# Window current transformer for switchboard metering, 1000/5 A

## Who needs it
Switchboard builders who meter three-phase supplies of up to 1000 A. The meter takes only 5 A. The customer's own bar or cable passes through the transformer's window, and two terminals feed the meter. Each board takes three.

## Targets
- **Rating:** 1000/5 A, 50 Hz, 5 VA, class 0.5, security factor 5, to IEC 61869-2
- **Insulation:** 0.66 kV system; 3 kV for one minute; at least 10 mm of creepage from bar to secondary
- **Fault:** 60 kA in the bar for 1 s
- **Size, cover on:** at most 115 mm wide, 50 mm along the bar and 145 mm high
- **Mass:** at most 0.8 kg
- **Transport:** 10 g shocks in any direction

## Must fit
- Bars of 60 x 20 mm, or 50 x 10 mm flat or upright; cable of 45 mm diameter
- Our stock panel feet, two in each face: slots 12 x 3 mm at the mouth and 12 mm deep, 51 mm apart, centred 3.8 mm above the base
- Meter wires of 1.5 to 4 mm², or an M5 ring lug, tightened to 2 N m
- Utility seal wire up to 1 mm

## Use
- Indoors, in panel air up to 40 °C
- Plastics of flame class V-0
- An inspector can see the connections without breaking the seal
- A 12 mm finger cannot reach a terminal with the cover on

## Business
- 50,000 a year
- Factory cost of 12 US dollars at most
- The maker winds coils and moulds plastics
- Tool money allows no more than one moving side core in any mould
- About 200 units a day cross four hand benches, with little room for work that has to wait

# The design

## What 5 VA and security factor 5 ask of the steel

One pass of the bar at 1000 A against 5 A fixes 200 secondary turns. A burden of 5 VA at 5 A is 0.2 Ω, taken at 0.8 power factor. A turn is about 68 mm long, so the winding has 13.6 m of conductor. With 1.57 mm² of copper that is 0.18 Ω warm.

- Voltage: 5 × √((0.16 + 0.18)² + 0.12²) = 1.8 V.
- Steel: 4 × 25 mm at 95% fill = 95 mm².
- Flux density: 1.8 / (4.44 × 50 × 200 × 95e-6) = 0.43 T.
- At five times rated current: 2.1 T, just above the steel's saturation at about 2.0 T.

The core is therefore bounded from above too. A 5 mm build would reach only 1.7 T at five times current, and the meter would lose its protection.

## Fitting a ring round a flat bar

The window joins a 62 × 21 slot, an 11.5 × 51 slot and a 46 mm circle, with a 52 × 2 step below the wide slot. These sizes hold at the seam, where the window is narrowest.

With a 2.7 mm wall, the tunnel's corners reach √(31² + 10.5²) + 2.7 = 35.4 mm from the axis. The coil's bore radius is 36 mm. Adding 4 mm for winding and tapes gives a core bore of 80 mm. The core is 88 mm outside, the wrapped coil at most 95.4 mm, and the case 101 mm wide.

| Choice | Option | At the brief's limits | Result |
|---|---|---|---|
| Core | Cut core, closed round the bar | 0.05 mm of total gap takes about 12 of 1000 ampere-turns, some 40 minutes of phase shift; the class allows 30 | Loses |
| | Uncut wound ring | No gap | Chosen |
| Core steel | Nanocrystalline | About half the section could serve, but 0.1 kg at roughly 25 dollars/kg is still 2.5 dollars, against under 1 dollar of steel strip | Loses on cost |
| | Grain-oriented strip | A few dollars/kg | Chosen |
| Terminals | On the front face | 42 + 4.5 + 12 = 58.5 mm deep; limit 50 | Loses |
| | On a side | 101 + 16.5 = 117.5 mm wide; limit 115 | Loses |
| | On the roof | 111 + 16.5 = 127.5 mm high; limit 145 | Chosen |
| Coil support | Resin fill | About 170 cm³ at 1.5 g/cm³ adds 0.25 kg and uses up the 0.8 kg limit; a day's 200 units wait to cure | Loses |
| | Adhesive foam pads | No cure, little mass | Chosen |

## A case that opens along the bar without a short path to the coil

The case splits at mid-depth, and both halves draw along the window's axis without side cores. A single deep tub with a lid would need 1° of draft over 40 mm. That thickens the tunnel's outline by 0.7 mm a side, more than the 0.6 mm between tunnel corner and coil at the seam.

A butt joint in the tunnel would leave only 2.7 mm of creepage. Instead, a 9 mm sleeve on the front half slides over a 1.1 mm neck on the rear half. The path is 1.1 + 9.0 + 1.2 = 11.3 mm. The sleeve enters before the outer lip and pilots the halves together.

Four 3.5 × 16 screws stand in the corners that the round coil leaves free. Each passes through 6 mm of the front half and reaches 10 mm into the rear.

## Copper in two thin wires

Two 1.0 mm wires in hand give 1.57 mm² and 3.2 A/mm². A single 1.4 mm wire would need two layers in the bore, 2.8 mm deep before enamel. The pair lies about 2.2 mm deep. The room is 3.3 mm in the bore and 3.0 mm elsewhere, which leaves space for bow and crossings.

## Terminals that keep their grip

At 2 N m an M5 screw pulls about 2 / (0.2 × 0.005) = 2,000 N. A threaded insert would hang that load on plastic, which creeps. Here a brass bridge stands over a square nut, so the force runs from screw head through washers, wire and bridge to the nut, all in metal. The plastic pocket only stops the nut from turning.

The bridge's two tags pass through the block and are splayed 30° beneath it, which traps the nut when the screw is out. A saddle washer with lips 2.8 mm long still overlaps the bridge by about 0.5 mm over a 4 mm² wire.

## Pieces at 50,000 a year

| Piece | Material | Process | What it asks of the shape |
|---|---|---|---|
| Case halves | PC-ABS V0 | Injection moulding, pad printing | Draft, 2 mm outer walls, cored bosses |
| Terminal block | PBT-GF30 V0, for solder heat | Injection moulding | Hollow below, brim free of undercuts |
| Terminal cover | Clear PC V0 | Injection moulding, polished tool | Arches open to the rim; one side pin for the seal's eye |
| Core | Grain-oriented steel, 0.27 mm | Coiled, spot welded, annealed | Even build, no cut |
| Core tape, outer wrap | Insulating tapes | Toroidal taping | Gap in the wrap for the leads |
| Winding | Enamelled copper | Shuttle winding, varnish | Clear bore |
| Terminals | Brass C260, 1 mm, tinned | Progressive die | Bend radius 0.8 mm |
| Clamp washers | Steel DC01, 1 mm, zinc plated | Progressive die | Bend radius 0.5 mm |
| Foam pads | Foam, adhesive on both faces | Die cutting | Plain ring |
| Label | Polyester film | Printing, die cutting | Rounded corners |

Bought parts are the case screws, M5 × 10 terminal screws, square nuts, spring washers, the M3 insert and the cross-drilled M3 sealing screw.

The label carries the maker, type, serial number and ratings. The case's sunken panels are pad printed before the halves reach the benches: P1 on the front, P2 on the rear, and S1 and S2 at the left and right terminals, seen from the front. From S1 the wire first passes through the window from front to rear, which gives P1 and S1 the same polarity.

## Building it with the leads still reachable

1. Tape, wind, varnish and wrap the core; tape down the leads and stick on the pads.
2. Set the insert in the block, drop in the nuts, push in the terminals and splay their tags.
3. Stick the coil into the rear case.
4. Hold the block outside and solder the leads. Slide the block into the roof and fold the 70 mm lead loops into the upper corners.
5. Fit the front case and its screws. Crush ribs wedge the block's brim against the roof.
6. Add label, washers and terminal screws, then cover and sealing screw.

## Check against the brief

| Target | Verdict |
|---|---|
| Ratio | Met by 200 turns |
| Class 0.5 at 5 VA | To be tested; estimated error 0.2% |
| Security factor 5 | To be tested; 2.1 T against about 2.0 T is a narrow margin |
| 3 kV | To be tested |
| Creepage of 10 mm | Met: 11.3 mm to the coil, over 40 mm to the terminals |
| 60 kA for 1 s | To be tested; the bar carries it, and saturation limits the secondary |
| Size | Met: 101 × 42 × 127.5 mm |
| Mass | Met: steel and copper 0.19 kg each, mouldings about 0.14 kg, the rest under 0.1 kg; under 0.7 kg in all |
| 10 g shock | To be tested; 0.4 kg of coil puts 40 N on 3,650 mm² of pad, 0.011 MPa in shear |
| Bars and cable | Met: at least 1 mm of total play in each direction |
| Panel feet | Mouth, depth, pitch and 3.8 mm height met; slots taper to about 2.6 mm, so grip is to be tested |
| Wires, lug, 2 N m | Wire room met: 3.0 mm beside the screw for a 2.3 mm conductor. The thickest wire must bend about 3 mm sideways to reach its arch in the cover; that, the lug and the torque are to be tested |
| Seal wire | Met: 1.5 mm holes |
| 40 °C air | To be tested; 5 W / (10 × 0.035 m²) gives about 14 K on the case |
| V-0 plastics | Not shown for the thinnest walls: case, block and cover are of V-0 grades, but the rating must hold at the case's seam lip, at most 0.9 mm thick, and the cover's 0.4 mm knockout skins, or these must be thickened; foam, tapes and label to be tested |
| Visible connections | Met by the clear cover |
| 12 mm finger | Met at the front arches, 5.4 × 5.5 mm. Rear ones cut open, 11 × 8.5 mm, stop the finger's body but admit its tapered tip, with the terminal 9.5 mm inside; try the standard finger with a lug fitted, and shrink the arch if it touches |
| One side core per mould | Met: only the cover needs one |
| 12 dollars | Not costed; served by steel strip, assembly without resin fill, simple case tools and bought fasteners |
| 200 units a day on four benches | Not shown; the bench minutes per unit must be worked out |

Trade-offs:

- There is no shorting link, so the secondary must be shorted outside before a meter is removed, or it makes dangerous voltage peaks. Fitting instructions aren't in the model yet; they must be packed with each unit, say so and call for shorting terminals in the board's meter wiring.
- The seal guards the terminals, not the four case screws, so the tags can be reached behind an unbroken seal. The buyer must still be asked whether the case needs sealing too.
- The pads are squeezed 30% by a full-width coil, but only 10% if the turns lie as flat as 2.2 mm.
- The anneal is affordable only in furnace loads of hundreds of cores.
- The base has draft both ways, so a unit without feet rests on its seam.
- A 50 × 10 bar at 1000 A runs at 2 A/mm² and warms the tunnel; this needs a test.
- The winding's varnish still has to dry before the coil is wrapped. Room for a day's 200 coils is an open point: settle drying time and rack space, or change to self-bonding wire.

design.py (build123d, millimetres) builds the pieces and their assembly, and ends with product, the parts list, where each made piece names the folder of its shop programs. Its other words: bodies: what moves as one, the first standing still; joins: how the copies of a body hold; joints: a tree, each at 0 in the pose drawn; after: joints that move first; holds_by: the pair that keeps a setting, or hand, or load; order: each copy with the way it comes from, and how far; show: about six seconds of the product at work; set: formed after fitting; comes_out: pulls right out; in_place: wound, tied or threaded where it sits; yearly: how many are made in a year; spec: the ratings, loads, sizes and flows of such a product; tools: tool points with their payload; harnesses: wires and cables with their ends, holds and runs, cut to length.

FILE: design.py
"""Window-type metering current transformer, 1000/5 A, 5 VA, class 0.5, 0.66 kV."""
from math import copysign, cos, radians, sin, sqrt, tan

from build123d import *


# Case; its sizes hold at the seam
WIDTH, HEIGHT, DEPTH = 101, 111, 42
CORNER_R, EDGE_R, DRAFT = 5, 1.2, 1
WALL, INSIDE_R, RIB, RIB_DRAFT = 2, 0.6, 1.2, 0.5
LIP, LIP_HIGH, LEAD_IN, SEAM_PLAY, PLAY = 0.9, 1.2, 10, 0.2, 0.1  # lapped seam
# Round the window the front half's sleeve slides over the rear half's neck, for 11 mm of creepage from bar to coil
TUNNEL_WALL, NECK_T, SLEEVE_L = 2.7, 1.1, 9
HALF, AXIS_Z = DEPTH / 2, HEIGHT / 2
SLOPE = tan(radians(DRAFT))
# CT window for a bar 60 x 20, a bar 50 x 10 flat or upright, or a cable of 45
BAR_SLOT, BAR_STEP, BAR_NOTCH, CABLE_D = (62, 21), (52, 2), (11.5, 51), 46
DIMPLE, DIMPLE_FROM_SEAM = (3.2, 2), 7
DIMPLE_DEEP = 0.15  # a smooth dish that ramps at 11 degrees along the draw, so that it strips off the mould
WELL_D, WELL_PITCH = 8, (85, 93)
WELL_WALL, WELL_DRAFT, FRONT_WELL, REAR_WELL = 1, 2, 15, 7.5
BOSS_D, CLEAR_D, PILOT_D = 7, 4.2, 2.8
CASE_SCREW_D, CASE_SCREW_L, CASE_HEAD_D, CASE_HEAD_H = 3.5, 16, 6.6, 2.9
FOOT_SLOT, FOOT_PITCH, FOOT_Z = (12, 3), 51, 3.8
FOOT_DEEP, FOOT_WALL = 12, 1.4
LABEL, LABEL_R, LABEL_T, LABEL_Z, LABEL_MARGIN = (41.5, 11), 1, 0.2, 98.2, 0.3
PANEL, PANEL_Z, RECESS = (18.5, 9.5), 13.3, 0.4
TERMINAL_PANEL, TERMINAL_PANEL_PITCH, TERMINAL_PANEL_Z = (6, 6), 59, 95.3

# Coil: 200 turns on 0.95 cm2 of steel run at 0.43 T into 5 VA, and saturate by five times the rated current
CORE_ID, CORE_OD, CORE_W, STRIP_T, CORE_TAPE_T = 80, 88, 25, 0.27, 0.4
TURNS, STRANDS, WIRE_D, AMPS = 200, 2, 1, 5
# The turns make 1.8 layers in the bore and 1.5 outside, 2.2 deep; the rest of the room is for bow and crossings
BORE_ROOM, WINDING_ROOM, COIL_R, WRAP_T = 3.3, 3, 3, 0.3
COIL_ID = CORE_ID - 2 * (CORE_TAPE_T + BORE_ROOM)
COIL_OD, COIL_W = (size + 2 * (CORE_TAPE_T + WINDING_ROOM) for size in (CORE_OD, CORE_W))
LEAD_X, LEAD_Y, LEAD_GAP, LEAD_TAPED, LEAD_LOOP = 3, 7, (16, 4), 14, 70
LEAD_ABOVE, LOOP_ABOVE, LOOP = 1.5, 4, ((36, LEAD_Y), (42, -1), (36, -9))  # the service loop, over the coil
PAD_ID, PAD_OD, PAD_T = 76, 90, 4
CENTRING, CENTRING_HIGH = (1.4, 71), 11.5  # ribs that guide the coil onto its pad
PAD_Y = COIL_W / 2 + WRAP_T

# Terminal block; heights count from its deck
BLOCK, BLOCK_HIGH, BLOCK_R, BLOCK_EDGE_R = (60.5, 31.5), 4.5, 1, 0.5
BARRIER, BARRIER_HIGH = (25, 27.5), 3
BRIM, BRIM_T, BRIM_Z, BLOCK_PLAY = 2.3, 1.7, -8.5, 0.25
NOTCH_DRAFT = 2.5  # the ends of the roof's opening lean so that the mould can shut there
RAIL_W, RAIL_T, RAIL_HIGH, RAIL_GAP = 5, 1.4, 14, 0.2
CRUSH, CRUSH_D, CRUSH_L, CRUSH_TAPER = 0.12, 1.2, 7, 2
INSERT_D, INSERT_L, INSERT_HOLE, INSERT_BOSS = 4, 5, 6, 7.5
DECK_Z = HEIGHT + BLOCK_HIGH

# Terminals, M5, for wire to 4 mm2 or a ring lug
TERMINAL_PITCH, TERMINAL_W, TERMINAL_L, TERMINAL_HIGH, TERMINAL_T, TERMINAL_R = 43, 10, 12, 3, 1, 0.8
SEAT_DEEP, SEAT_PLAY = 1, 0.3  # the pocket in which a terminal stands; its heights count from there
TAG_W, TAG_L, TAG_R, TAG_HOLE, TAG_SPLAY, TAG_PLAY = 4.5, 11, 0.5, 2.2, 30, 0.3
M5, M5_PITCH, M5_CLEAR, M5_HEAD_D, M5_HEAD_H, M5_CHAMFER = 5, 0.8, 5.3, 9.5, 3.7, 0.6
M5_L, M5_AF, M5_NUT, TRAP_DEEP, TRAP_FLOOR = 10, 8, 4, 2.2, 1.5
SADDLE_T, SADDLE_R, SADDLE_LIP = 1, 0.5, 2.8  # the lips still overlap the terminal over a 4 mm2 wire
SPRING_D, SPRING_T = 10, 0.5
SADDLE_W = TERMINAL_W + 2 * (SADDLE_R + SADDLE_T)
SEAT, TRAP = (SADDLE_W + 2 * SEAT_PLAY, TERMINAL_L + 2 * TAG_PLAY), (M5_AF + 2 * PLAY, M5_AF + 2 * PLAY)
LEG_Y = (TERMINAL_L - TERMINAL_T) / 2
# A splayed tag bears on the lower edge of its slot
TAG_KNEE = TAG_PLAY / tan(radians(TAG_SPLAY)) - TERMINAL_T / 2 * tan(radians(TAG_SPLAY / 2)) - WALL

# Cover and sealing screw; heights count from the deck, that of the screw's cross hole from under its head
COVER, COVER_HIGH, COVER_T, COVER_R, COVER_GAP = (60, 31), 12, 1.3, 2, 0.2
TROUGH_W, BRIDGE_HIGH = 25, 8.3
ARCH, ARCH_R, REAR_ARCH, REAR_ARCH_R, ARCH_DRAFT = (5.4, 5.5), 2.3, (11, 8.5), 3, 3
KNOCKOUT, KNOCKOUT_SKIN = (8.5, 1), 0.4
SEAL_HOLE, SEAL_EYE_Z, SEAL_NICK = 1.5, 5.8, 1.2
SEAL_HEAD_D, SEAL_HEAD_H, SEAL_HEAD_R, SEAL_HOLE_Z, SEAL_TURN = 5.6, 6.3, 0.6, 2.8, 20
SLOT_W, SLOT_DEEP = 0.8, 0.9
CROSS_D, CROSS_W, CROSS_DEEP, CROSS_TAPER = 0.55, 0.15, 0.3, 26.5  # cross recess, form H; its sizes are shares of the head
M3, M3_L, M3_PITCH, M3_CLEAR = 3, 6, 0.5, 3.4
TROUGH_Z = BARRIER_HIGH + COVER_T

WELLS = [(i * WELL_PITCH[0] / 2, j * WELL_PITCH[1] / 2) for i in (-1, 1) for j in (-1, 1)]
FEET = [(i * FOOT_PITCH / 2, FOOT_Z - AXIS_Z) for i in (-1, 1)]
TERMINALS = [(i * TERMINAL_PITCH / 2, 0) for i in (-1, 1)]
ON_BASE = (Align.CENTER, Align.CENTER, Align.MIN)
HANGING = (Align.CENTER, Align.CENTER, Align.MAX)
ON_EDGE = (Align.CENTER, Align.MIN)


def plan(size, grow=0, radius=0, at=((0, 0),)):
    """Rectangles of that size and corner radius, grown all round."""
    with BuildSketch() as sketch:
        with Locations(*at):
            if radius:
                RectangleRounded(size[0] + 2 * grow, size[1] + 2 * grow, radius + grow)
            else:
                Rectangle(size[0] + 2 * grow, size[1] + 2 * grow)
    return sketch.sketch


def discs(d, at=((0, 0),)):
    with BuildSketch() as sketch:
        with Locations(*at):
            Circle(d / 2)
    return sketch.sketch


def drafted(sketch, z0, z1, angle=DRAFT):
    """The sketch extruded from z0 to z1; it narrows by the angle on its way, or widens if that is negative."""
    start = Plane((0, 0, z0), z_dir=(0, 0, z1 - z0))
    with BuildPart() as prisms:
        for face in sketch.moved(Pos(0, 0, z0)).faces():
            with BuildPart() as prism:
                extrude(face, amount=abs(z1 - z0), dir=start.z_dir)
                draft([f for f in prism.faces() if abs(f.normal_at().Z) < 0.5], start, angle)
    return prisms.part


def window(grow, radius=0):
    """The window's outline, grown all round."""
    with BuildSketch() as sketch:
        Circle(CABLE_D / 2 + grow)
        for (w, h), y in ((BAR_SLOT, 0), (BAR_NOTCH, 0), ((BAR_STEP[0], BAR_SLOT[1] + BAR_STEP[1]), -BAR_STEP[1] / 2)):
            add(plan((w + 2 * grow, h + 2 * grow), 0, radius, [(0, y)]))
    return sketch.sketch


def inside(grow=0):
    """The inside of the outer wall at the seam, grown into that wall."""
    return plan((WIDTH, HEIGHT), grow - WALL, CORNER_R)


def tunnel(wall):
    """The outside of a wall of that thickness round the window."""
    return window(wall, wall)


def dimples():
    """Oval dishes in the end walls of the window."""
    along, across = ((size ** 2 / 4 + DIMPLE_DEEP ** 2) / (2 * DIMPLE_DEEP) for size in DIMPLE)
    with BuildPart() as dishes:
        for turn, span in ((0, BAR_SLOT[0]), (90, BAR_NOTCH[1])):
            with PolarLocations(span / 2 + DIMPLE_FROM_SEAM * SLOPE + DIMPLE_DEEP - along, 2, turn):
                with Locations(Pos(0, 0, HALF - DIMPLE_FROM_SEAM) * Rot(90, 0, 0)):
                    Torus(along - across, across, rotation=(0, 0, 180))
    return dishes.part


def roof_notch():
    """The opening in the roof through which the terminal block stands."""
    with BuildPart() as notch:
        with BuildSketch(Plane.XZ.offset(-AXIS_Z - WALL)) as outline:
            with Locations((0, HALF + BLOCK[1] / 2 + BLOCK_PLAY)):
                wide, deep = (size + 2 * BLOCK_PLAY for size in BLOCK)
                Trapezoid(wide + 2 * deep * tan(radians(NOTCH_DRAFT)), deep, 90 - NOTCH_DRAFT, rotation=180, align=ON_EDGE)
            fillet(outline.vertices().group_by(Axis.Y)[0], BLOCK_R)
        extrude(amount=2 * WALL + HALF * SLOPE)
    return notch.part


def case_half(well_deep):
    """What both halves share. The face lies on z = 0, the seam at z = HALF, and y is up."""
    brim_y = DECK_Z + BRIM_Z - AXIS_Z
    rail_x, rail_y = BLOCK[0] / 2 + BRIM + BLOCK_PLAY, brim_y - RAIL_GAP
    with BuildPart() as half:
        add(drafted(plan((WIDTH, HEIGHT), 0, CORNER_R), HALF, 0))
        fillet(half.faces().sort_by(Axis.Z)[0].edges(), EDGE_R)
        with BuildPart(mode=Mode.SUBTRACT) as room:
            add(drafted(inside() - tunnel(TUNNEL_WALL), HALF, WALL))
            fillet(room.faces().sort_by(Axis.Z)[0].outer_wire().edges(), INSIDE_R)
        # Screw wells, each tied to roof or floor by a rib, and the bosses that stand on them
        add(drafted(discs(WELL_D + 2 * WELL_WALL, WELLS), 0, well_deep + WALL, WELL_DRAFT))
        add(drafted(plan((RIB, WELL_D / 2), at=[(x, y + copysign(WELL_D / 2 + RIB, y)) for x, y in WELLS]), WALL, well_deep, RIB_DRAFT))
        add(drafted(discs(BOSS_D, WELLS), HALF, well_deep + WALL, -DRAFT))
        # Pockets round the foot slots, and two ribs that centre the coil
        add(drafted(plan(FOOT_SLOT, FOOT_WALL, at=FEET), WALL, FOOT_DEEP + FOOT_WALL))
        add(drafted(plan(CENTRING), WALL, CENTRING_HIGH, RIB_DRAFT))
        # Rails under the brim of the terminal block; as the case is screwed shut, their crush ribs wedge it against the roof
        with BuildSketch(mode=Mode.PRIVATE) as rails:
            with Locations((rail_x - RAIL_W, rail_y - RAIL_T)):
                Rectangle(RAIL_W + RAIL_T, RAIL_T, align=Align.MIN)
            with Locations((rail_x, rail_y)):
                Rectangle(RAIL_T, AXIS_Z - WALL / 2 - rail_y, align=Align.MIN)
            mirror(about=Plane.YZ)
        add(drafted(rails.sketch, WALL, RAIL_HIGH, RIB_DRAFT))
        crush_ribs = [(i * (rail_x - RAIL_W + CRUSH_D), brim_y + CRUSH - CRUSH_D / 2) for i in (-1, 1)]
        add(drafted(discs(CRUSH_D, crush_ribs), WALL, WALL + CRUSH_L, CRUSH_TAPER))
        # Window, wells, foot slots, dimples, and the sunken panel of the polarity mark
        add(drafted(window(0), HALF, 0, -DRAFT), mode=Mode.SUBTRACT)
        add(drafted(discs(WELL_D, WELLS), 0, well_deep, WELL_DRAFT), mode=Mode.SUBTRACT)
        add(drafted(plan(FOOT_SLOT, at=FEET), 0, FOOT_DEEP), mode=Mode.SUBTRACT)
        add(dimples(), mode=Mode.SUBTRACT)
        extrude(plan(PANEL, at=[(0, PANEL_Z - AXIS_Z)]), amount=RECESS, mode=Mode.SUBTRACT)
    return half.part


def make_front_case():
    with BuildPart() as case:
        add(case_half(FRONT_WELL))
        # The lip, with its lead-in, and the sleeve, which enters first and pilots the halves
        add(drafted(inside(LIP), HALF, HALF + LIP_HIGH, LEAD_IN) - drafted(inside(), HALF, HALF + LIP_HIGH, -DRAFT))
        add(drafted(tunnel(TUNNEL_WALL), HALF, HALF + SLEEVE_L, RIB_DRAFT) - drafted(tunnel(NECK_T + SEAM_PLAY), HALF, HALF + SLEEVE_L, -DRAFT))
        add(roof_notch(), mode=Mode.SUBTRACT)
        add(drafted(discs(CLEAR_D, WELLS), HALF, FRONT_WELL), mode=Mode.SUBTRACT)
        # Sunken panels for the label and for the marks of the two terminals
        with BuildSketch():
            add(plan(LABEL, LABEL_MARGIN, LABEL_R, [(0, LABEL_Z - AXIS_Z)]))
            with Locations((0, TERMINAL_PANEL_Z - AXIS_Z)), GridLocations(TERMINAL_PANEL_PITCH, 0, 2, 1):
                Rectangle(*TERMINAL_PANEL)
        extrude(amount=RECESS, mode=Mode.SUBTRACT)
    return case.part


def make_rear_case():
    with BuildPart() as case:
        add(case_half(REAR_WELL))  # like the front, with shallower wells and no label or terminal marks
        # The rebate for the lip, and the neck for the sleeve
        add(drafted(inside(LIP + SEAM_PLAY) - inside(-SEAM_PLAY), HALF, HALF - LIP_HIGH - SEAM_PLAY), mode=Mode.SUBTRACT)
        add(drafted(tunnel(TUNNEL_WALL + WALL) - tunnel(NECK_T), HALF, HALF - SLEEVE_L - SEAM_PLAY), mode=Mode.SUBTRACT)
        add(roof_notch(), mode=Mode.SUBTRACT)
        add(drafted(discs(PILOT_D, WELLS), HALF, REAR_WELL, RIB_DRAFT), mode=Mode.SUBTRACT)
    return case.part


def block_room():
    """The hollow under the deck and the barrier."""
    with BuildPart() as room:
        add(drafted(plan(BLOCK, -WALL), -WALL, BRIM_Z, -DRAFT))
        add(drafted(plan(BARRIER, -WALL), -WALL, BARRIER_HIGH - WALL))
        fillet([e for e in room.edges() if e.center().Z > BRIM_Z + PLAY], INSIDE_R)
    return room.part


def terminal_seats():
    with BuildPart() as seats:
        extrude(plan(SEAT, at=TERMINALS), amount=-SEAT_DEEP)
        extrude(plan(TRAP, at=TERMINALS), amount=-SEAT_DEEP - TRAP_DEEP)
    return seats.part


def make_terminal_block():
    with BuildPart() as block:
        add(drafted(plan(BLOCK, 0, BLOCK_R), 0, BRIM_Z, -DRAFT))
        fillet(block.faces().sort_by(Axis.Z)[-1].edges(), BLOCK_EDGE_R)
        add(drafted(plan(BARRIER, 0, BLOCK_R), 0, BARRIER_HIGH))
        # Brim, clamped between the roof and the rails of the case
        with BuildSketch(Plane.XY.offset(BRIM_Z)):
            add(plan(BLOCK, BRIM, BLOCK_R))
        extrude(amount=BRIM_T)
        # A wedge at each end fills the roof's opening, flush with the roof
        with BuildSketch(Plane.XY.offset(BRIM_Z + BRIM_T)):
            Trapezoid(BLOCK[0] + 2 * PLAY + BLOCK[1] * tan(radians(NOTCH_DRAFT)), BLOCK[1] / 2 - BLOCK_R, 90 - NOTCH_DRAFT, align=ON_EDGE)
            mirror(about=Plane.XZ)
        extrude(amount=WALL + PLAY)
        add(block_room(), mode=Mode.SUBTRACT)
        # Boss for the insert
        add(drafted(discs(INSERT_BOSS), BARRIER_HIGH - WALL, BARRIER_HIGH - INSERT_HOLE - RIB))
        with Locations((0, 0, BARRIER_HIGH)):
            Hole(INSERT_D / 2, INSERT_HOLE)
        # Seats for the terminals, each over a square nut trap with a slot for a tag at each side
        extrude(plan(SEAT, RIB, at=TERMINALS), amount=-SEAT_DEEP - WALL)
        extrude(plan(TRAP, RIB, at=TERMINALS), amount=-SEAT_DEEP - TRAP_DEEP - TRAP_FLOOR)
        add(terminal_seats(), mode=Mode.SUBTRACT)
        with BuildSketch(), Locations(*TERMINALS):
            Rectangle(TAG_W + 2 * TAG_R, SEAT[1])
            Rectangle(TAG_W + 2 * TAG_R, TRAP[1], mode=Mode.SUBTRACT)
            Circle(M5_CLEAR / 2 + PLAY)
        extrude(amount=BRIM_Z, mode=Mode.SUBTRACT)
    return block.part


def tag_plane(side, splay=TAG_SPLAY):
    """The middle plane of a tag, with the origin at its solder hole."""
    knee = Pos(0, side * LEG_Y, TAG_KNEE) * Rot(side * splay, 0, 0)
    return Plane(knee * Pos(0, 0, TAG_W / 2 - TAG_L) * Rot(90, 0, 0))


def make_terminal(splay=TAG_SPLAY):
    """A brass bridge over the nut. Its two tags are splayed under the deck; the front one takes the lead."""
    top = (LEG_Y, TERMINAL_HIGH - TERMINAL_T / 2)
    tip = (LEG_Y + TAG_L * sin(radians(splay)), TAG_KNEE - TAG_L * cos(radians(splay)))
    leg = [top, (LEG_Y, TAG_KNEE), tip] if splay else [top, tip]
    with BuildPart() as terminal:
        with BuildSketch(Plane.YZ):
            with BuildLine():
                FilletPolyline(*[(-y, z) for y, z in reversed(leg)], *leg, radius=TERMINAL_R + TERMINAL_T / 2)
            trace(line_width=TERMINAL_T)
        extrude(amount=TERMINAL_W / 2, both=True)
        # Below the shoulders that stand in the seat, the legs narrow to tags
        with BuildSketch(Plane.XZ), GridLocations(TERMINAL_W + TAG_W, 0, 2, 1):
            RectangleRounded(TERMINAL_W, 2 * TAG_L, TAG_R, align=(Align.CENTER, Align.MAX))
        extrude(amount=TERMINAL_L, both=True, mode=Mode.SUBTRACT)
        with Locations(tag_plane(-1, splay), tag_plane(1, splay)):
            Hole(TAG_HOLE / 2, TERMINAL_T)
        Hole(M5_CLEAR / 2)
    return terminal.part


def make_clamp_washer():
    """A square saddle. Its lips hang beside the terminal: they keep the wire in and the washer from turning."""
    leg = [((SADDLE_W - SADDLE_T) / 2, z) for z in (SADDLE_T / 2, -SADDLE_LIP)]
    with BuildPart() as saddle:
        with BuildSketch(Plane.YZ):
            with BuildLine():
                FilletPolyline(*[(-y, z) for y, z in reversed(leg)], *leg, radius=SADDLE_R + SADDLE_T / 2)
            trace(line_width=SADDLE_T)
        extrude(amount=TERMINAL_L / 2, both=True)
        Hole(M5_CLEAR / 2)
    return saddle.part


def hoods(inset=0):
    """The cover's two hoods: their outside, or with an inset the room in them."""
    hood_w = (COVER[0] - TROUGH_W) / 2
    with BuildPart() as form:
        add(drafted(plan((hood_w, COVER[1]), -inset, at=[(i * (TROUGH_W + hood_w) / 2, 0) for i in (-1, 1)]), COVER_GAP, COVER_HIGH - inset))
        corners = [e for e in form.edges() if abs(e.center().X) > TERMINAL_PITCH / 2 and COVER_T < e.center().Z < BRIDGE_HIGH]
        fillet(corners + form.edges().group_by(Axis.Z)[-1], COVER_R - inset)
    return form.part


def cover_room():
    """The room in the hoods and under the trough."""
    with BuildPart() as room:
        add(hoods(COVER_T))
        add(drafted(plan((TERMINAL_PITCH, COVER[1] - 2 * COVER_T)), COVER_GAP, BARRIER_HIGH))
    return room.part


def arches(size, radius, way):
    """An arch at each terminal, toward the front (1) or the back (-1)."""
    with BuildPart() as ways:
        with BuildSketch(Plane.XZ) as outline:
            with Locations(*TERMINALS):
                Trapezoid(*size, 90 - ARCH_DRAFT, align=ON_EDGE)
            fillet(outline.vertices().group_by(Axis.Y)[-1], radius)
        extrude(amount=way * COVER[1])
    return ways.part


def knockouts():
    """The wide arches behind are shut by a tab with a thin skin at each side, which the fitter cuts out for a lug."""
    with BuildPart() as recess:
        add(arches(REAR_ARCH, REAR_ARCH_R, -1))
        add(drafted(plan(COVER, -KNOCKOUT_SKIN), COVER_GAP, COVER_HIGH), mode=Mode.INTERSECT)
        add(drafted(plan((KNOCKOUT[0], 2 * KNOCKOUT[1]), at=[(x, COVER[1] / 2) for x, _ in TERMINALS]), COVER_GAP, COVER_HIGH, -DRAFT), mode=Mode.SUBTRACT)
    return recess.part


def make_terminal_cover():
    lean = 2 * SLOPE * (BRIDGE_HIGH - COVER_GAP)
    with BuildPart() as cover:
        add(hoods())
        add(drafted(plan((TROUGH_W + 2 * COVER_T, COVER[1])), COVER_GAP, BRIDGE_HIGH))
        add(cover_room(), mode=Mode.SUBTRACT)
        # The trough's floor is clamped on the barrier by the sealing screw
        add(drafted(plan((TROUGH_W + lean, COVER[1] - 2 * COVER_T - lean)), BRIDGE_HIGH, TROUGH_Z), mode=Mode.SUBTRACT)
        Hole(M3_CLEAR / 2)
        add([arches(ARCH, ARCH_R, 1), knockouts()], mode=Mode.SUBTRACT)
        # Eye and nick for the seal wire
        with BuildSketch(Plane.XZ):
            add(discs(SEAL_HOLE, [(0, SEAL_EYE_Z)]))
            add(discs(SEAL_NICK, [(0, BRIDGE_HIGH)]))
        extrude(amount=COVER[1], mode=Mode.SUBTRACT)
    return cover.part


def cross_recess(head_d, top):
    r, deep = CROSS_D * head_d / 2, CROSS_DEEP * head_d
    with BuildPart() as recess:
        with Locations((0, 0, top)):
            with PolarLocations(0, 2, angular_range=180):
                Box(head_d, CROSS_W * head_d, deep, align=HANGING)
            Cone(r - deep * tan(radians(CROSS_TAPER)), r, deep, align=HANGING, mode=Mode.INTERSECT)
    return recess.part


def make_sealing_screw():
    with BuildPart() as screw:
        Cylinder(SEAL_HEAD_D / 2, SEAL_HEAD_H, align=ON_BASE)
        fillet(screw.edges().sort_by(Axis.Z)[-1], SEAL_HEAD_R)
        Cylinder(M3 / 2, M3_L, align=HANGING)
        chamfer(screw.edges().sort_by(Axis.Z)[0], M3_PITCH)
        add(cross_recess(SEAL_HEAD_D, SEAL_HEAD_H), mode=Mode.SUBTRACT)
        with Locations((0, 0, SEAL_HEAD_H)):
            Box(SEAL_HEAD_D, SLOT_W, SLOT_DEEP, align=HANGING, mode=Mode.SUBTRACT)
        with Locations(Pos(0, 0, SEAL_HOLE_Z) * Rot(90, 0, 0)):
            Hole(SEAL_HOLE / 2)
    return screw.part


def make_label():
    with BuildPart() as label:
        extrude(plan(LABEL, 0, LABEL_R), amount=LABEL_T)
    return label.part


def ring(bore, outside, wide, radius=0, z=0):
    """A ring about the z axis, with its middle at z."""
    with BuildPart() as part:
        with BuildSketch(Plane.XZ):
            add(plan(((outside - bore) / 2, wide), 0, radius, [((outside + bore) / 4, z)]))
        revolve(axis=Axis.Z)
    return part.part


def make_core():
    return ring(CORE_ID, CORE_OD, CORE_W)


def taped_core():
    return ring(CORE_ID - 2 * CORE_TAPE_T, CORE_OD + 2 * CORE_TAPE_T, CORE_W + 2 * CORE_TAPE_T, CORE_TAPE_T)


def make_core_tape():
    with BuildPart() as tape:
        add(taped_core())
        add(make_core(), mode=Mode.SUBTRACT)
        with Locations(Pos(0, CORE_OD / 2, -LEAD_Y) * Rot(90, 0, 0)):
            Hole(WIRE_D / 2, WIRE_D)
    return tape.part


def make_secondary_winding():
    """The room that the turns fill."""
    with BuildPart() as winding:
        add(ring(COIL_ID, COIL_OD, COIL_W, COIL_R))
        add(taped_core(), mode=Mode.SUBTRACT)
        # The gap between the first turn and the last is cut only through the outside of the ring
        with Locations((0, COIL_OD / 2, -LEAD_Y)):
            Box(WIRE_D, COIL_OD - CORE_OD, LEAD_GAP[1], mode=Mode.SUBTRACT)
    return winding.part


def make_tape_wrap():
    with BuildPart() as wrap:
        add(ring(COIL_ID - 2 * WRAP_T, COIL_OD + 2 * WRAP_T, COIL_W + 2 * WRAP_T, COIL_R + WRAP_T))
        add(ring(COIL_ID, COIL_OD, COIL_W, COIL_R), mode=Mode.SUBTRACT)
        # A gap in the tape for the two leads
        with Locations((0, COIL_OD / 2, -LEAD_Y)):
            Box(LEAD_GAP[0], COIL_OD - CORE_OD, LEAD_GAP[1], mode=Mode.SUBTRACT)
    return wrap.part


def make_foam_pad():
    # Drawn at its free thickness; the case squeezes it by a third
    return ring(PAD_ID, PAD_OD, PAD_T, z=PAD_T / 2)


def make_insert():
    # Without its knurl
    return ring(M3, INSERT_D, INSERT_L, z=-INSERT_L / 2)


def make_spring_washer():
    return ring(M5_CLEAR, SPRING_D, SPRING_T, z=SPRING_T / 2)


def make_case_screw():
    with BuildPart() as screw:
        Cylinder(CASE_HEAD_D / 2, CASE_HEAD_H, align=ON_BASE)
        fillet(screw.edges().sort_by(Axis.Z)[-1], CASE_HEAD_H / 2)
        Cylinder(CASE_SCREW_D / 2, CASE_SCREW_L, align=HANGING)
        chamfer(screw.edges().sort_by(Axis.Z)[0], PILOT_D / 2)
        add(cross_recess(CASE_HEAD_D, CASE_HEAD_H), mode=Mode.SUBTRACT)
    return screw.part


def make_terminal_screw():
    with BuildPart() as screw:
        Cylinder(M5_HEAD_D / 2, M5_HEAD_H, align=ON_BASE)
        fillet(screw.edges().sort_by(Axis.Z)[-1], M5_HEAD_H / 2)
        Cylinder(M5 / 2, M5_L, align=HANGING)
        chamfer(screw.edges().sort_by(Axis.Z)[0], M5_CHAMFER)
        add(cross_recess(M5_HEAD_D, M5_HEAD_H), mode=Mode.SUBTRACT)
    return screw.part


def make_terminal_nut():
    """Square nut, DIN 557: its corners take the tightening torque into the block."""
    with BuildPart() as nut:
        Box(M5_AF, M5_AF, M5_NUT, align=ON_BASE)  # without its one chamfer
        Hole(M5 / 2)
    return nut.part


if __name__ == "__main__":
    middle = Pos(0, 0, AXIS_Z) * Rot(90, 0, 0)  # on the window's axis, z toward the front
    turned = Rot(0, 0, 180) * middle
    deck = Pos(0, 0, DECK_Z)
    posts = [deck * Pos(x, y, -SEAT_DEEP) for x, y in TERMINALS]
    pad, case_screw = make_foam_pad(), make_case_screw()
    terminal, nut, screw = make_terminal(), make_terminal_nut(), make_terminal_screw()
    washer, spring = make_clamp_washer(), make_spring_washer()
    assembly = Compound(children=[
        middle * Pos(0, 0, -HALF) * make_rear_case(),  # Rear case-1
        turned * Pos(0, 0, -HALF) * make_front_case(),  # Front case-1
        *[middle * Pos(x, y, HALF - FRONT_WELL) * case_screw for x, y in WELLS],  # Case screw
        middle * Pos(0, LABEL_Z - AXIS_Z, HALF - RECESS) * make_label(),  # Label-1
        middle * make_core(),  # Core-1
        middle * make_core_tape(),  # Core tape-1
        middle * make_secondary_winding(),  # Secondary winding-1
        middle * make_tape_wrap(),  # Tape wrap-1
        *[place * Pos(0, 0, PAD_Y) * pad for place in (middle, turned)],  # Foam pad
        deck * make_terminal_block(),  # Terminal block-1
        deck * Pos(0, 0, BARRIER_HIGH) * make_insert(),  # Insert-1
        *[post * terminal for post in posts],  # Terminal
        *[post * Pos(0, 0, TERMINAL_HIGH - TERMINAL_T - M5_NUT) * nut for post in posts],  # Terminal nut
        *[post * Pos(0, 0, TERMINAL_HIGH) * Rot(0, 0, 90) * washer for post in posts],  # Clamp washer
        *[post * Pos(0, 0, TERMINAL_HIGH + SADDLE_T) * spring for post in posts],  # Spring washer
        *[post * Pos(0, 0, TERMINAL_HIGH + SADDLE_T + SPRING_T) * screw for post in posts],  # Terminal screw
        deck * make_terminal_cover(),  # Terminal cover-1
        deck * Pos(0, 0, TROUGH_Z) * Rot(0, 0, SEAL_TURN) * make_sealing_screw(),  # Sealing screw-1
    ])

UP, FRONT, BACK = [0, 0, 1], [0, -1, 0], [0, 1, 0]
LIFTED, UNSCREWED = 18, 10 * 360  # each screw is free after ten turns


def both(name):
    return [f"{name}-1", f"{name}-2"]


def over_coil(x, y, above=0):
    return [x, y, AXIS_Z + sqrt((COIL_OD / 2 + above) ** 2 - x ** 2)]


def lead(n, side, colour):
    """One sleeved end of the winding. It is taped to the coil and soldered to the front tag with the block held outside;
    its slack is then folded into the corner of the case."""
    tag = tag_plane(-1).origin + (side * (TERMINAL_PITCH + TAG_W) / 2, 0, DECK_Z - SEAT_DEEP)
    taped = over_coil(side * (LEAD_X + LEAD_TAPED), LEAD_Y, LEAD_ABOVE)
    loop = [over_coil(side * x, y, LOOP_ABOVE) for x, y in LOOP]
    return {"name": f"Lead S{n}", "after": "@coil",
            "ends": {"coil": {"on": "Secondary winding-1", "by": "lead", "at": over_coil(side * LEAD_X, LEAD_Y), "out": [side, 0, 0.3]},
                     "tag": {"on": f"Terminal-{n}", "by": "solder", "at": list(tag), "out": [side, 0, -0.5]}},
            "holds": {"tape": {"by": "tape", "on": "Tape wrap-1", "at": taped, "along": [side * (taped[2] - AXIS_Z), 0, -abs(taped[0])]}},
            "runs": [["coil", LEAD_TAPED + 1, "tape", LEAD_LOOP, *loop, "tag"]],
            "wires": [[f"S{n}", "coil.1", "tag.1", f"1.5 mm2 PTFE {colour}", AMPS]]}


product = {
    "name": "Window-type current transformer 1000/5 A",
    "yearly": 50000,
    "pieces": {
        "Rear case": {"folder": "rear_case", "material": "PC-ABS V0", "finish": "black plastic"},
        "Front case": {"folder": "front_case", "material": "PC-ABS V0", "finish": "black plastic"},
        "Case screw": {"bought": f"TAPPING {CASE_SCREW_D}x{CASE_SCREW_L}"},
        "Label": {"folder": "label", "material": "polyester film", "finish": "white plastic"},
        "Core": {"folder": "core", "material": "grain-oriented electrical steel", "finish": "steel"},
        "Core tape": {"folder": "core_tape", "material": "insulation winding", "finish": "white plastic"},
        "Secondary winding": {"folder": "winding", "material": "copper winding", "finish": "copper"},
        "Tape wrap": {"folder": "wrap", "material": "insulation winding", "finish": "yellow plastic"},
        "Foam pad": {"folder": "pad", "material": "foam", "finish": "dark grey foam"},
        "Terminal block": {"folder": "terminal_block", "material": "PBT-GF30 V0", "finish": "black plastic"},
        "Insert": {"bought": f"INSERT M{M3}x{INSERT_L}"},
        "Terminal": {"folder": "terminal", "material": "brass C260", "finish": "tin", "set": True},
        "Terminal nut": {"bought": f"square nut DIN 557 M{M5}", "material": "steel", "finish": "zinc steel", "grams": 1.3,
                         "threads": [{"male": False, "d": M5, "pitch": M5_PITCH, "from": [0, 0, 0], "to": [0, 0, M5_NUT]}]},
        "Clamp washer": {"folder": "clamp_washer", "material": "steel DC01", "finish": "zinc steel"},
        "Spring washer": {"bought": f"DIN137 M{M5}", "finish": "zinc steel"},
        "Terminal screw": {"bought": f"ISO7045 M{M5}x{M5_L}"},
        "Terminal cover": {"folder": "cover", "material": "PC V0", "finish": "clear"},
        "Sealing screw": {"bought": f"cross-drilled meter sealing screw M{M3}x{M3_L}", "material": "brass", "finish": "nickel", "grams": 1.4,
                          "threads": [{"male": True, "d": M3, "pitch": M3_PITCH, "from": [0, 0, -M3_PITCH], "to": [0, 0, -M3_L]}]},
    },
    "bodies": {"case": [], "cover": ["Terminal cover-1"], "sealing screw": ["Sealing screw-1"],
               "screw S1": ["Terminal screw-1"], "screw S2": ["Terminal screw-2"]},
    "joins": [["Label-1", "Front case-1", "glue"],
              ["Insert-1", "Terminal block-1", "press"],  # knurled and set hot
              *[[copy, "Terminal block-1", "stake"] for copy in both("Terminal")],
              *[["Terminal block-1", half, "press"] for half in ("Front case-1", "Rear case-1")],  # crush ribs
              ["Core tape-1", "Core-1", "glue"],  # adhesive tape
              *[[copy, "Secondary winding-1", "glue"] for copy in ("Core tape-1", "Tape wrap-1")],  # varnish, adhesive tape
              # The pads are adhesive on both faces, so the coil can neither shift nor turn
              *[[copy, "Tape wrap-1", "glue"] for copy in both("Foam pad")],
              ["Foam pad-1", "Front case-1", "glue"], ["Foam pad-2", "Rear case-1", "glue"]],
    "joints": [
        {"name": "unseal", "type": "screw", "on": "case", "moves": "sealing screw", "at": [0, 0, DECK_Z], "axis": UP,
         "pitch": M3_PITCH, "range": [0, UNSCREWED], "comes_out": True},
        # The cover has no guide: a hand lifts it off, and the sealing screw holds it when it is on
        {"name": "uncover", "type": "slide", "on": "case", "moves": "cover", "at": [0, 0, DECK_Z], "axis": UP,
         "range": [0, LIFTED], "comes_out": True, "holds_by": "hand", "after": {"unseal": UNSCREWED}},
        *[{"name": f"clamp S{n}", "type": "screw", "on": "case", "moves": f"screw S{n}", "at": [x, y, DECK_Z], "axis": UP,
           "pitch": M5_PITCH, "range": [0, UNSCREWED], "comes_out": True, "after": {"unseal": UNSCREWED, "uncover": LIFTED}}
          for n, (x, y) in enumerate(TERMINALS, 1)]],
    "order": [
        {"group": "coil", "steps": [
            {"put": ["Core-1"]},
            {"put": ["Core tape-1"], "in_place": "wound"},
            {"put": ["Secondary winding-1"], "in_place": "wound"},
            {"put": ["Tape wrap-1"], "in_place": "wound"},
            {"put": ["Foam pad-1"], "from": FRONT, "travel": 10},
            {"put": ["Foam pad-2"], "from": BACK, "travel": 10}]},
        {"group": "terminals", "steps": [
            {"put": ["Terminal block-1"]},
            {"put": ["Insert-1"], "from": UP, "travel": 10},
            {"put": both("Terminal nut"), "from": UP, "travel": 10},
            {"put": both("Terminal"), "from": UP, "travel": 20}]},
        {"put": ["Rear case-1"]},
        {"put": ["@coil"], "from": FRONT, "travel": 40},
        {"put": ["@terminals"], "from": FRONT, "travel": 40},
        {"put": ["Front case-1"], "from": FRONT, "travel": 35},
        {"put": [f"Case screw-{n}" for n in (1, 2, 3, 4)], "from": FRONT, "travel": 35},
        {"put": ["Label-1"], "from": FRONT, "travel": 5},
        {"put": both("Clamp washer"), "from": UP, "travel": 10},
        {"put": both("Spring washer"), "from": UP, "travel": 10},
        {"put": both("Terminal screw"), "from": UP, "travel": 15},
        {"put": ["Terminal cover-1"], "from": UP, "travel": 15},
        {"put": ["Sealing screw-1"], "from": UP, "travel": 15}],
    "harnesses": [lead(1, -1, "red"), lead(2, 1, "black")],
    "show": [{"move": {"unseal": UNSCREWED}, "seconds": 1},
             {"move": {"uncover": UNSCREWED / 360 * M3_PITCH}, "seconds": 1},
             {"move": {"clamp S1": UNSCREWED / 2, "clamp S2": UNSCREWED / 2}, "seconds": 1},
             {"move": {"clamp S1": 0, "clamp S2": 0}, "seconds": 1},
             {"move": {"uncover": 0}, "seconds": 1},
             {"move": {"unseal": 0}, "seconds": 1}],
    "spec": {"mates": [["Front case-1", "CT window 60"]],
             "swap": {"pull": FRONT, "grip": "Front case-1", "live": False, "tools": True},
             "volts": 660, "amps": TURNS * AMPS, "hz": 50, "ka": 60, "watts_lost": 5, "cooling": "AN", "ip": 20,
             "grams": 700, "size": [WIDTH, DEPTH, DECK_Z + COVER_HIGH],
             "loads": [{"joint": f"clamp S{n}", "newton_metres": 2} for n in (1, 2)]},
}
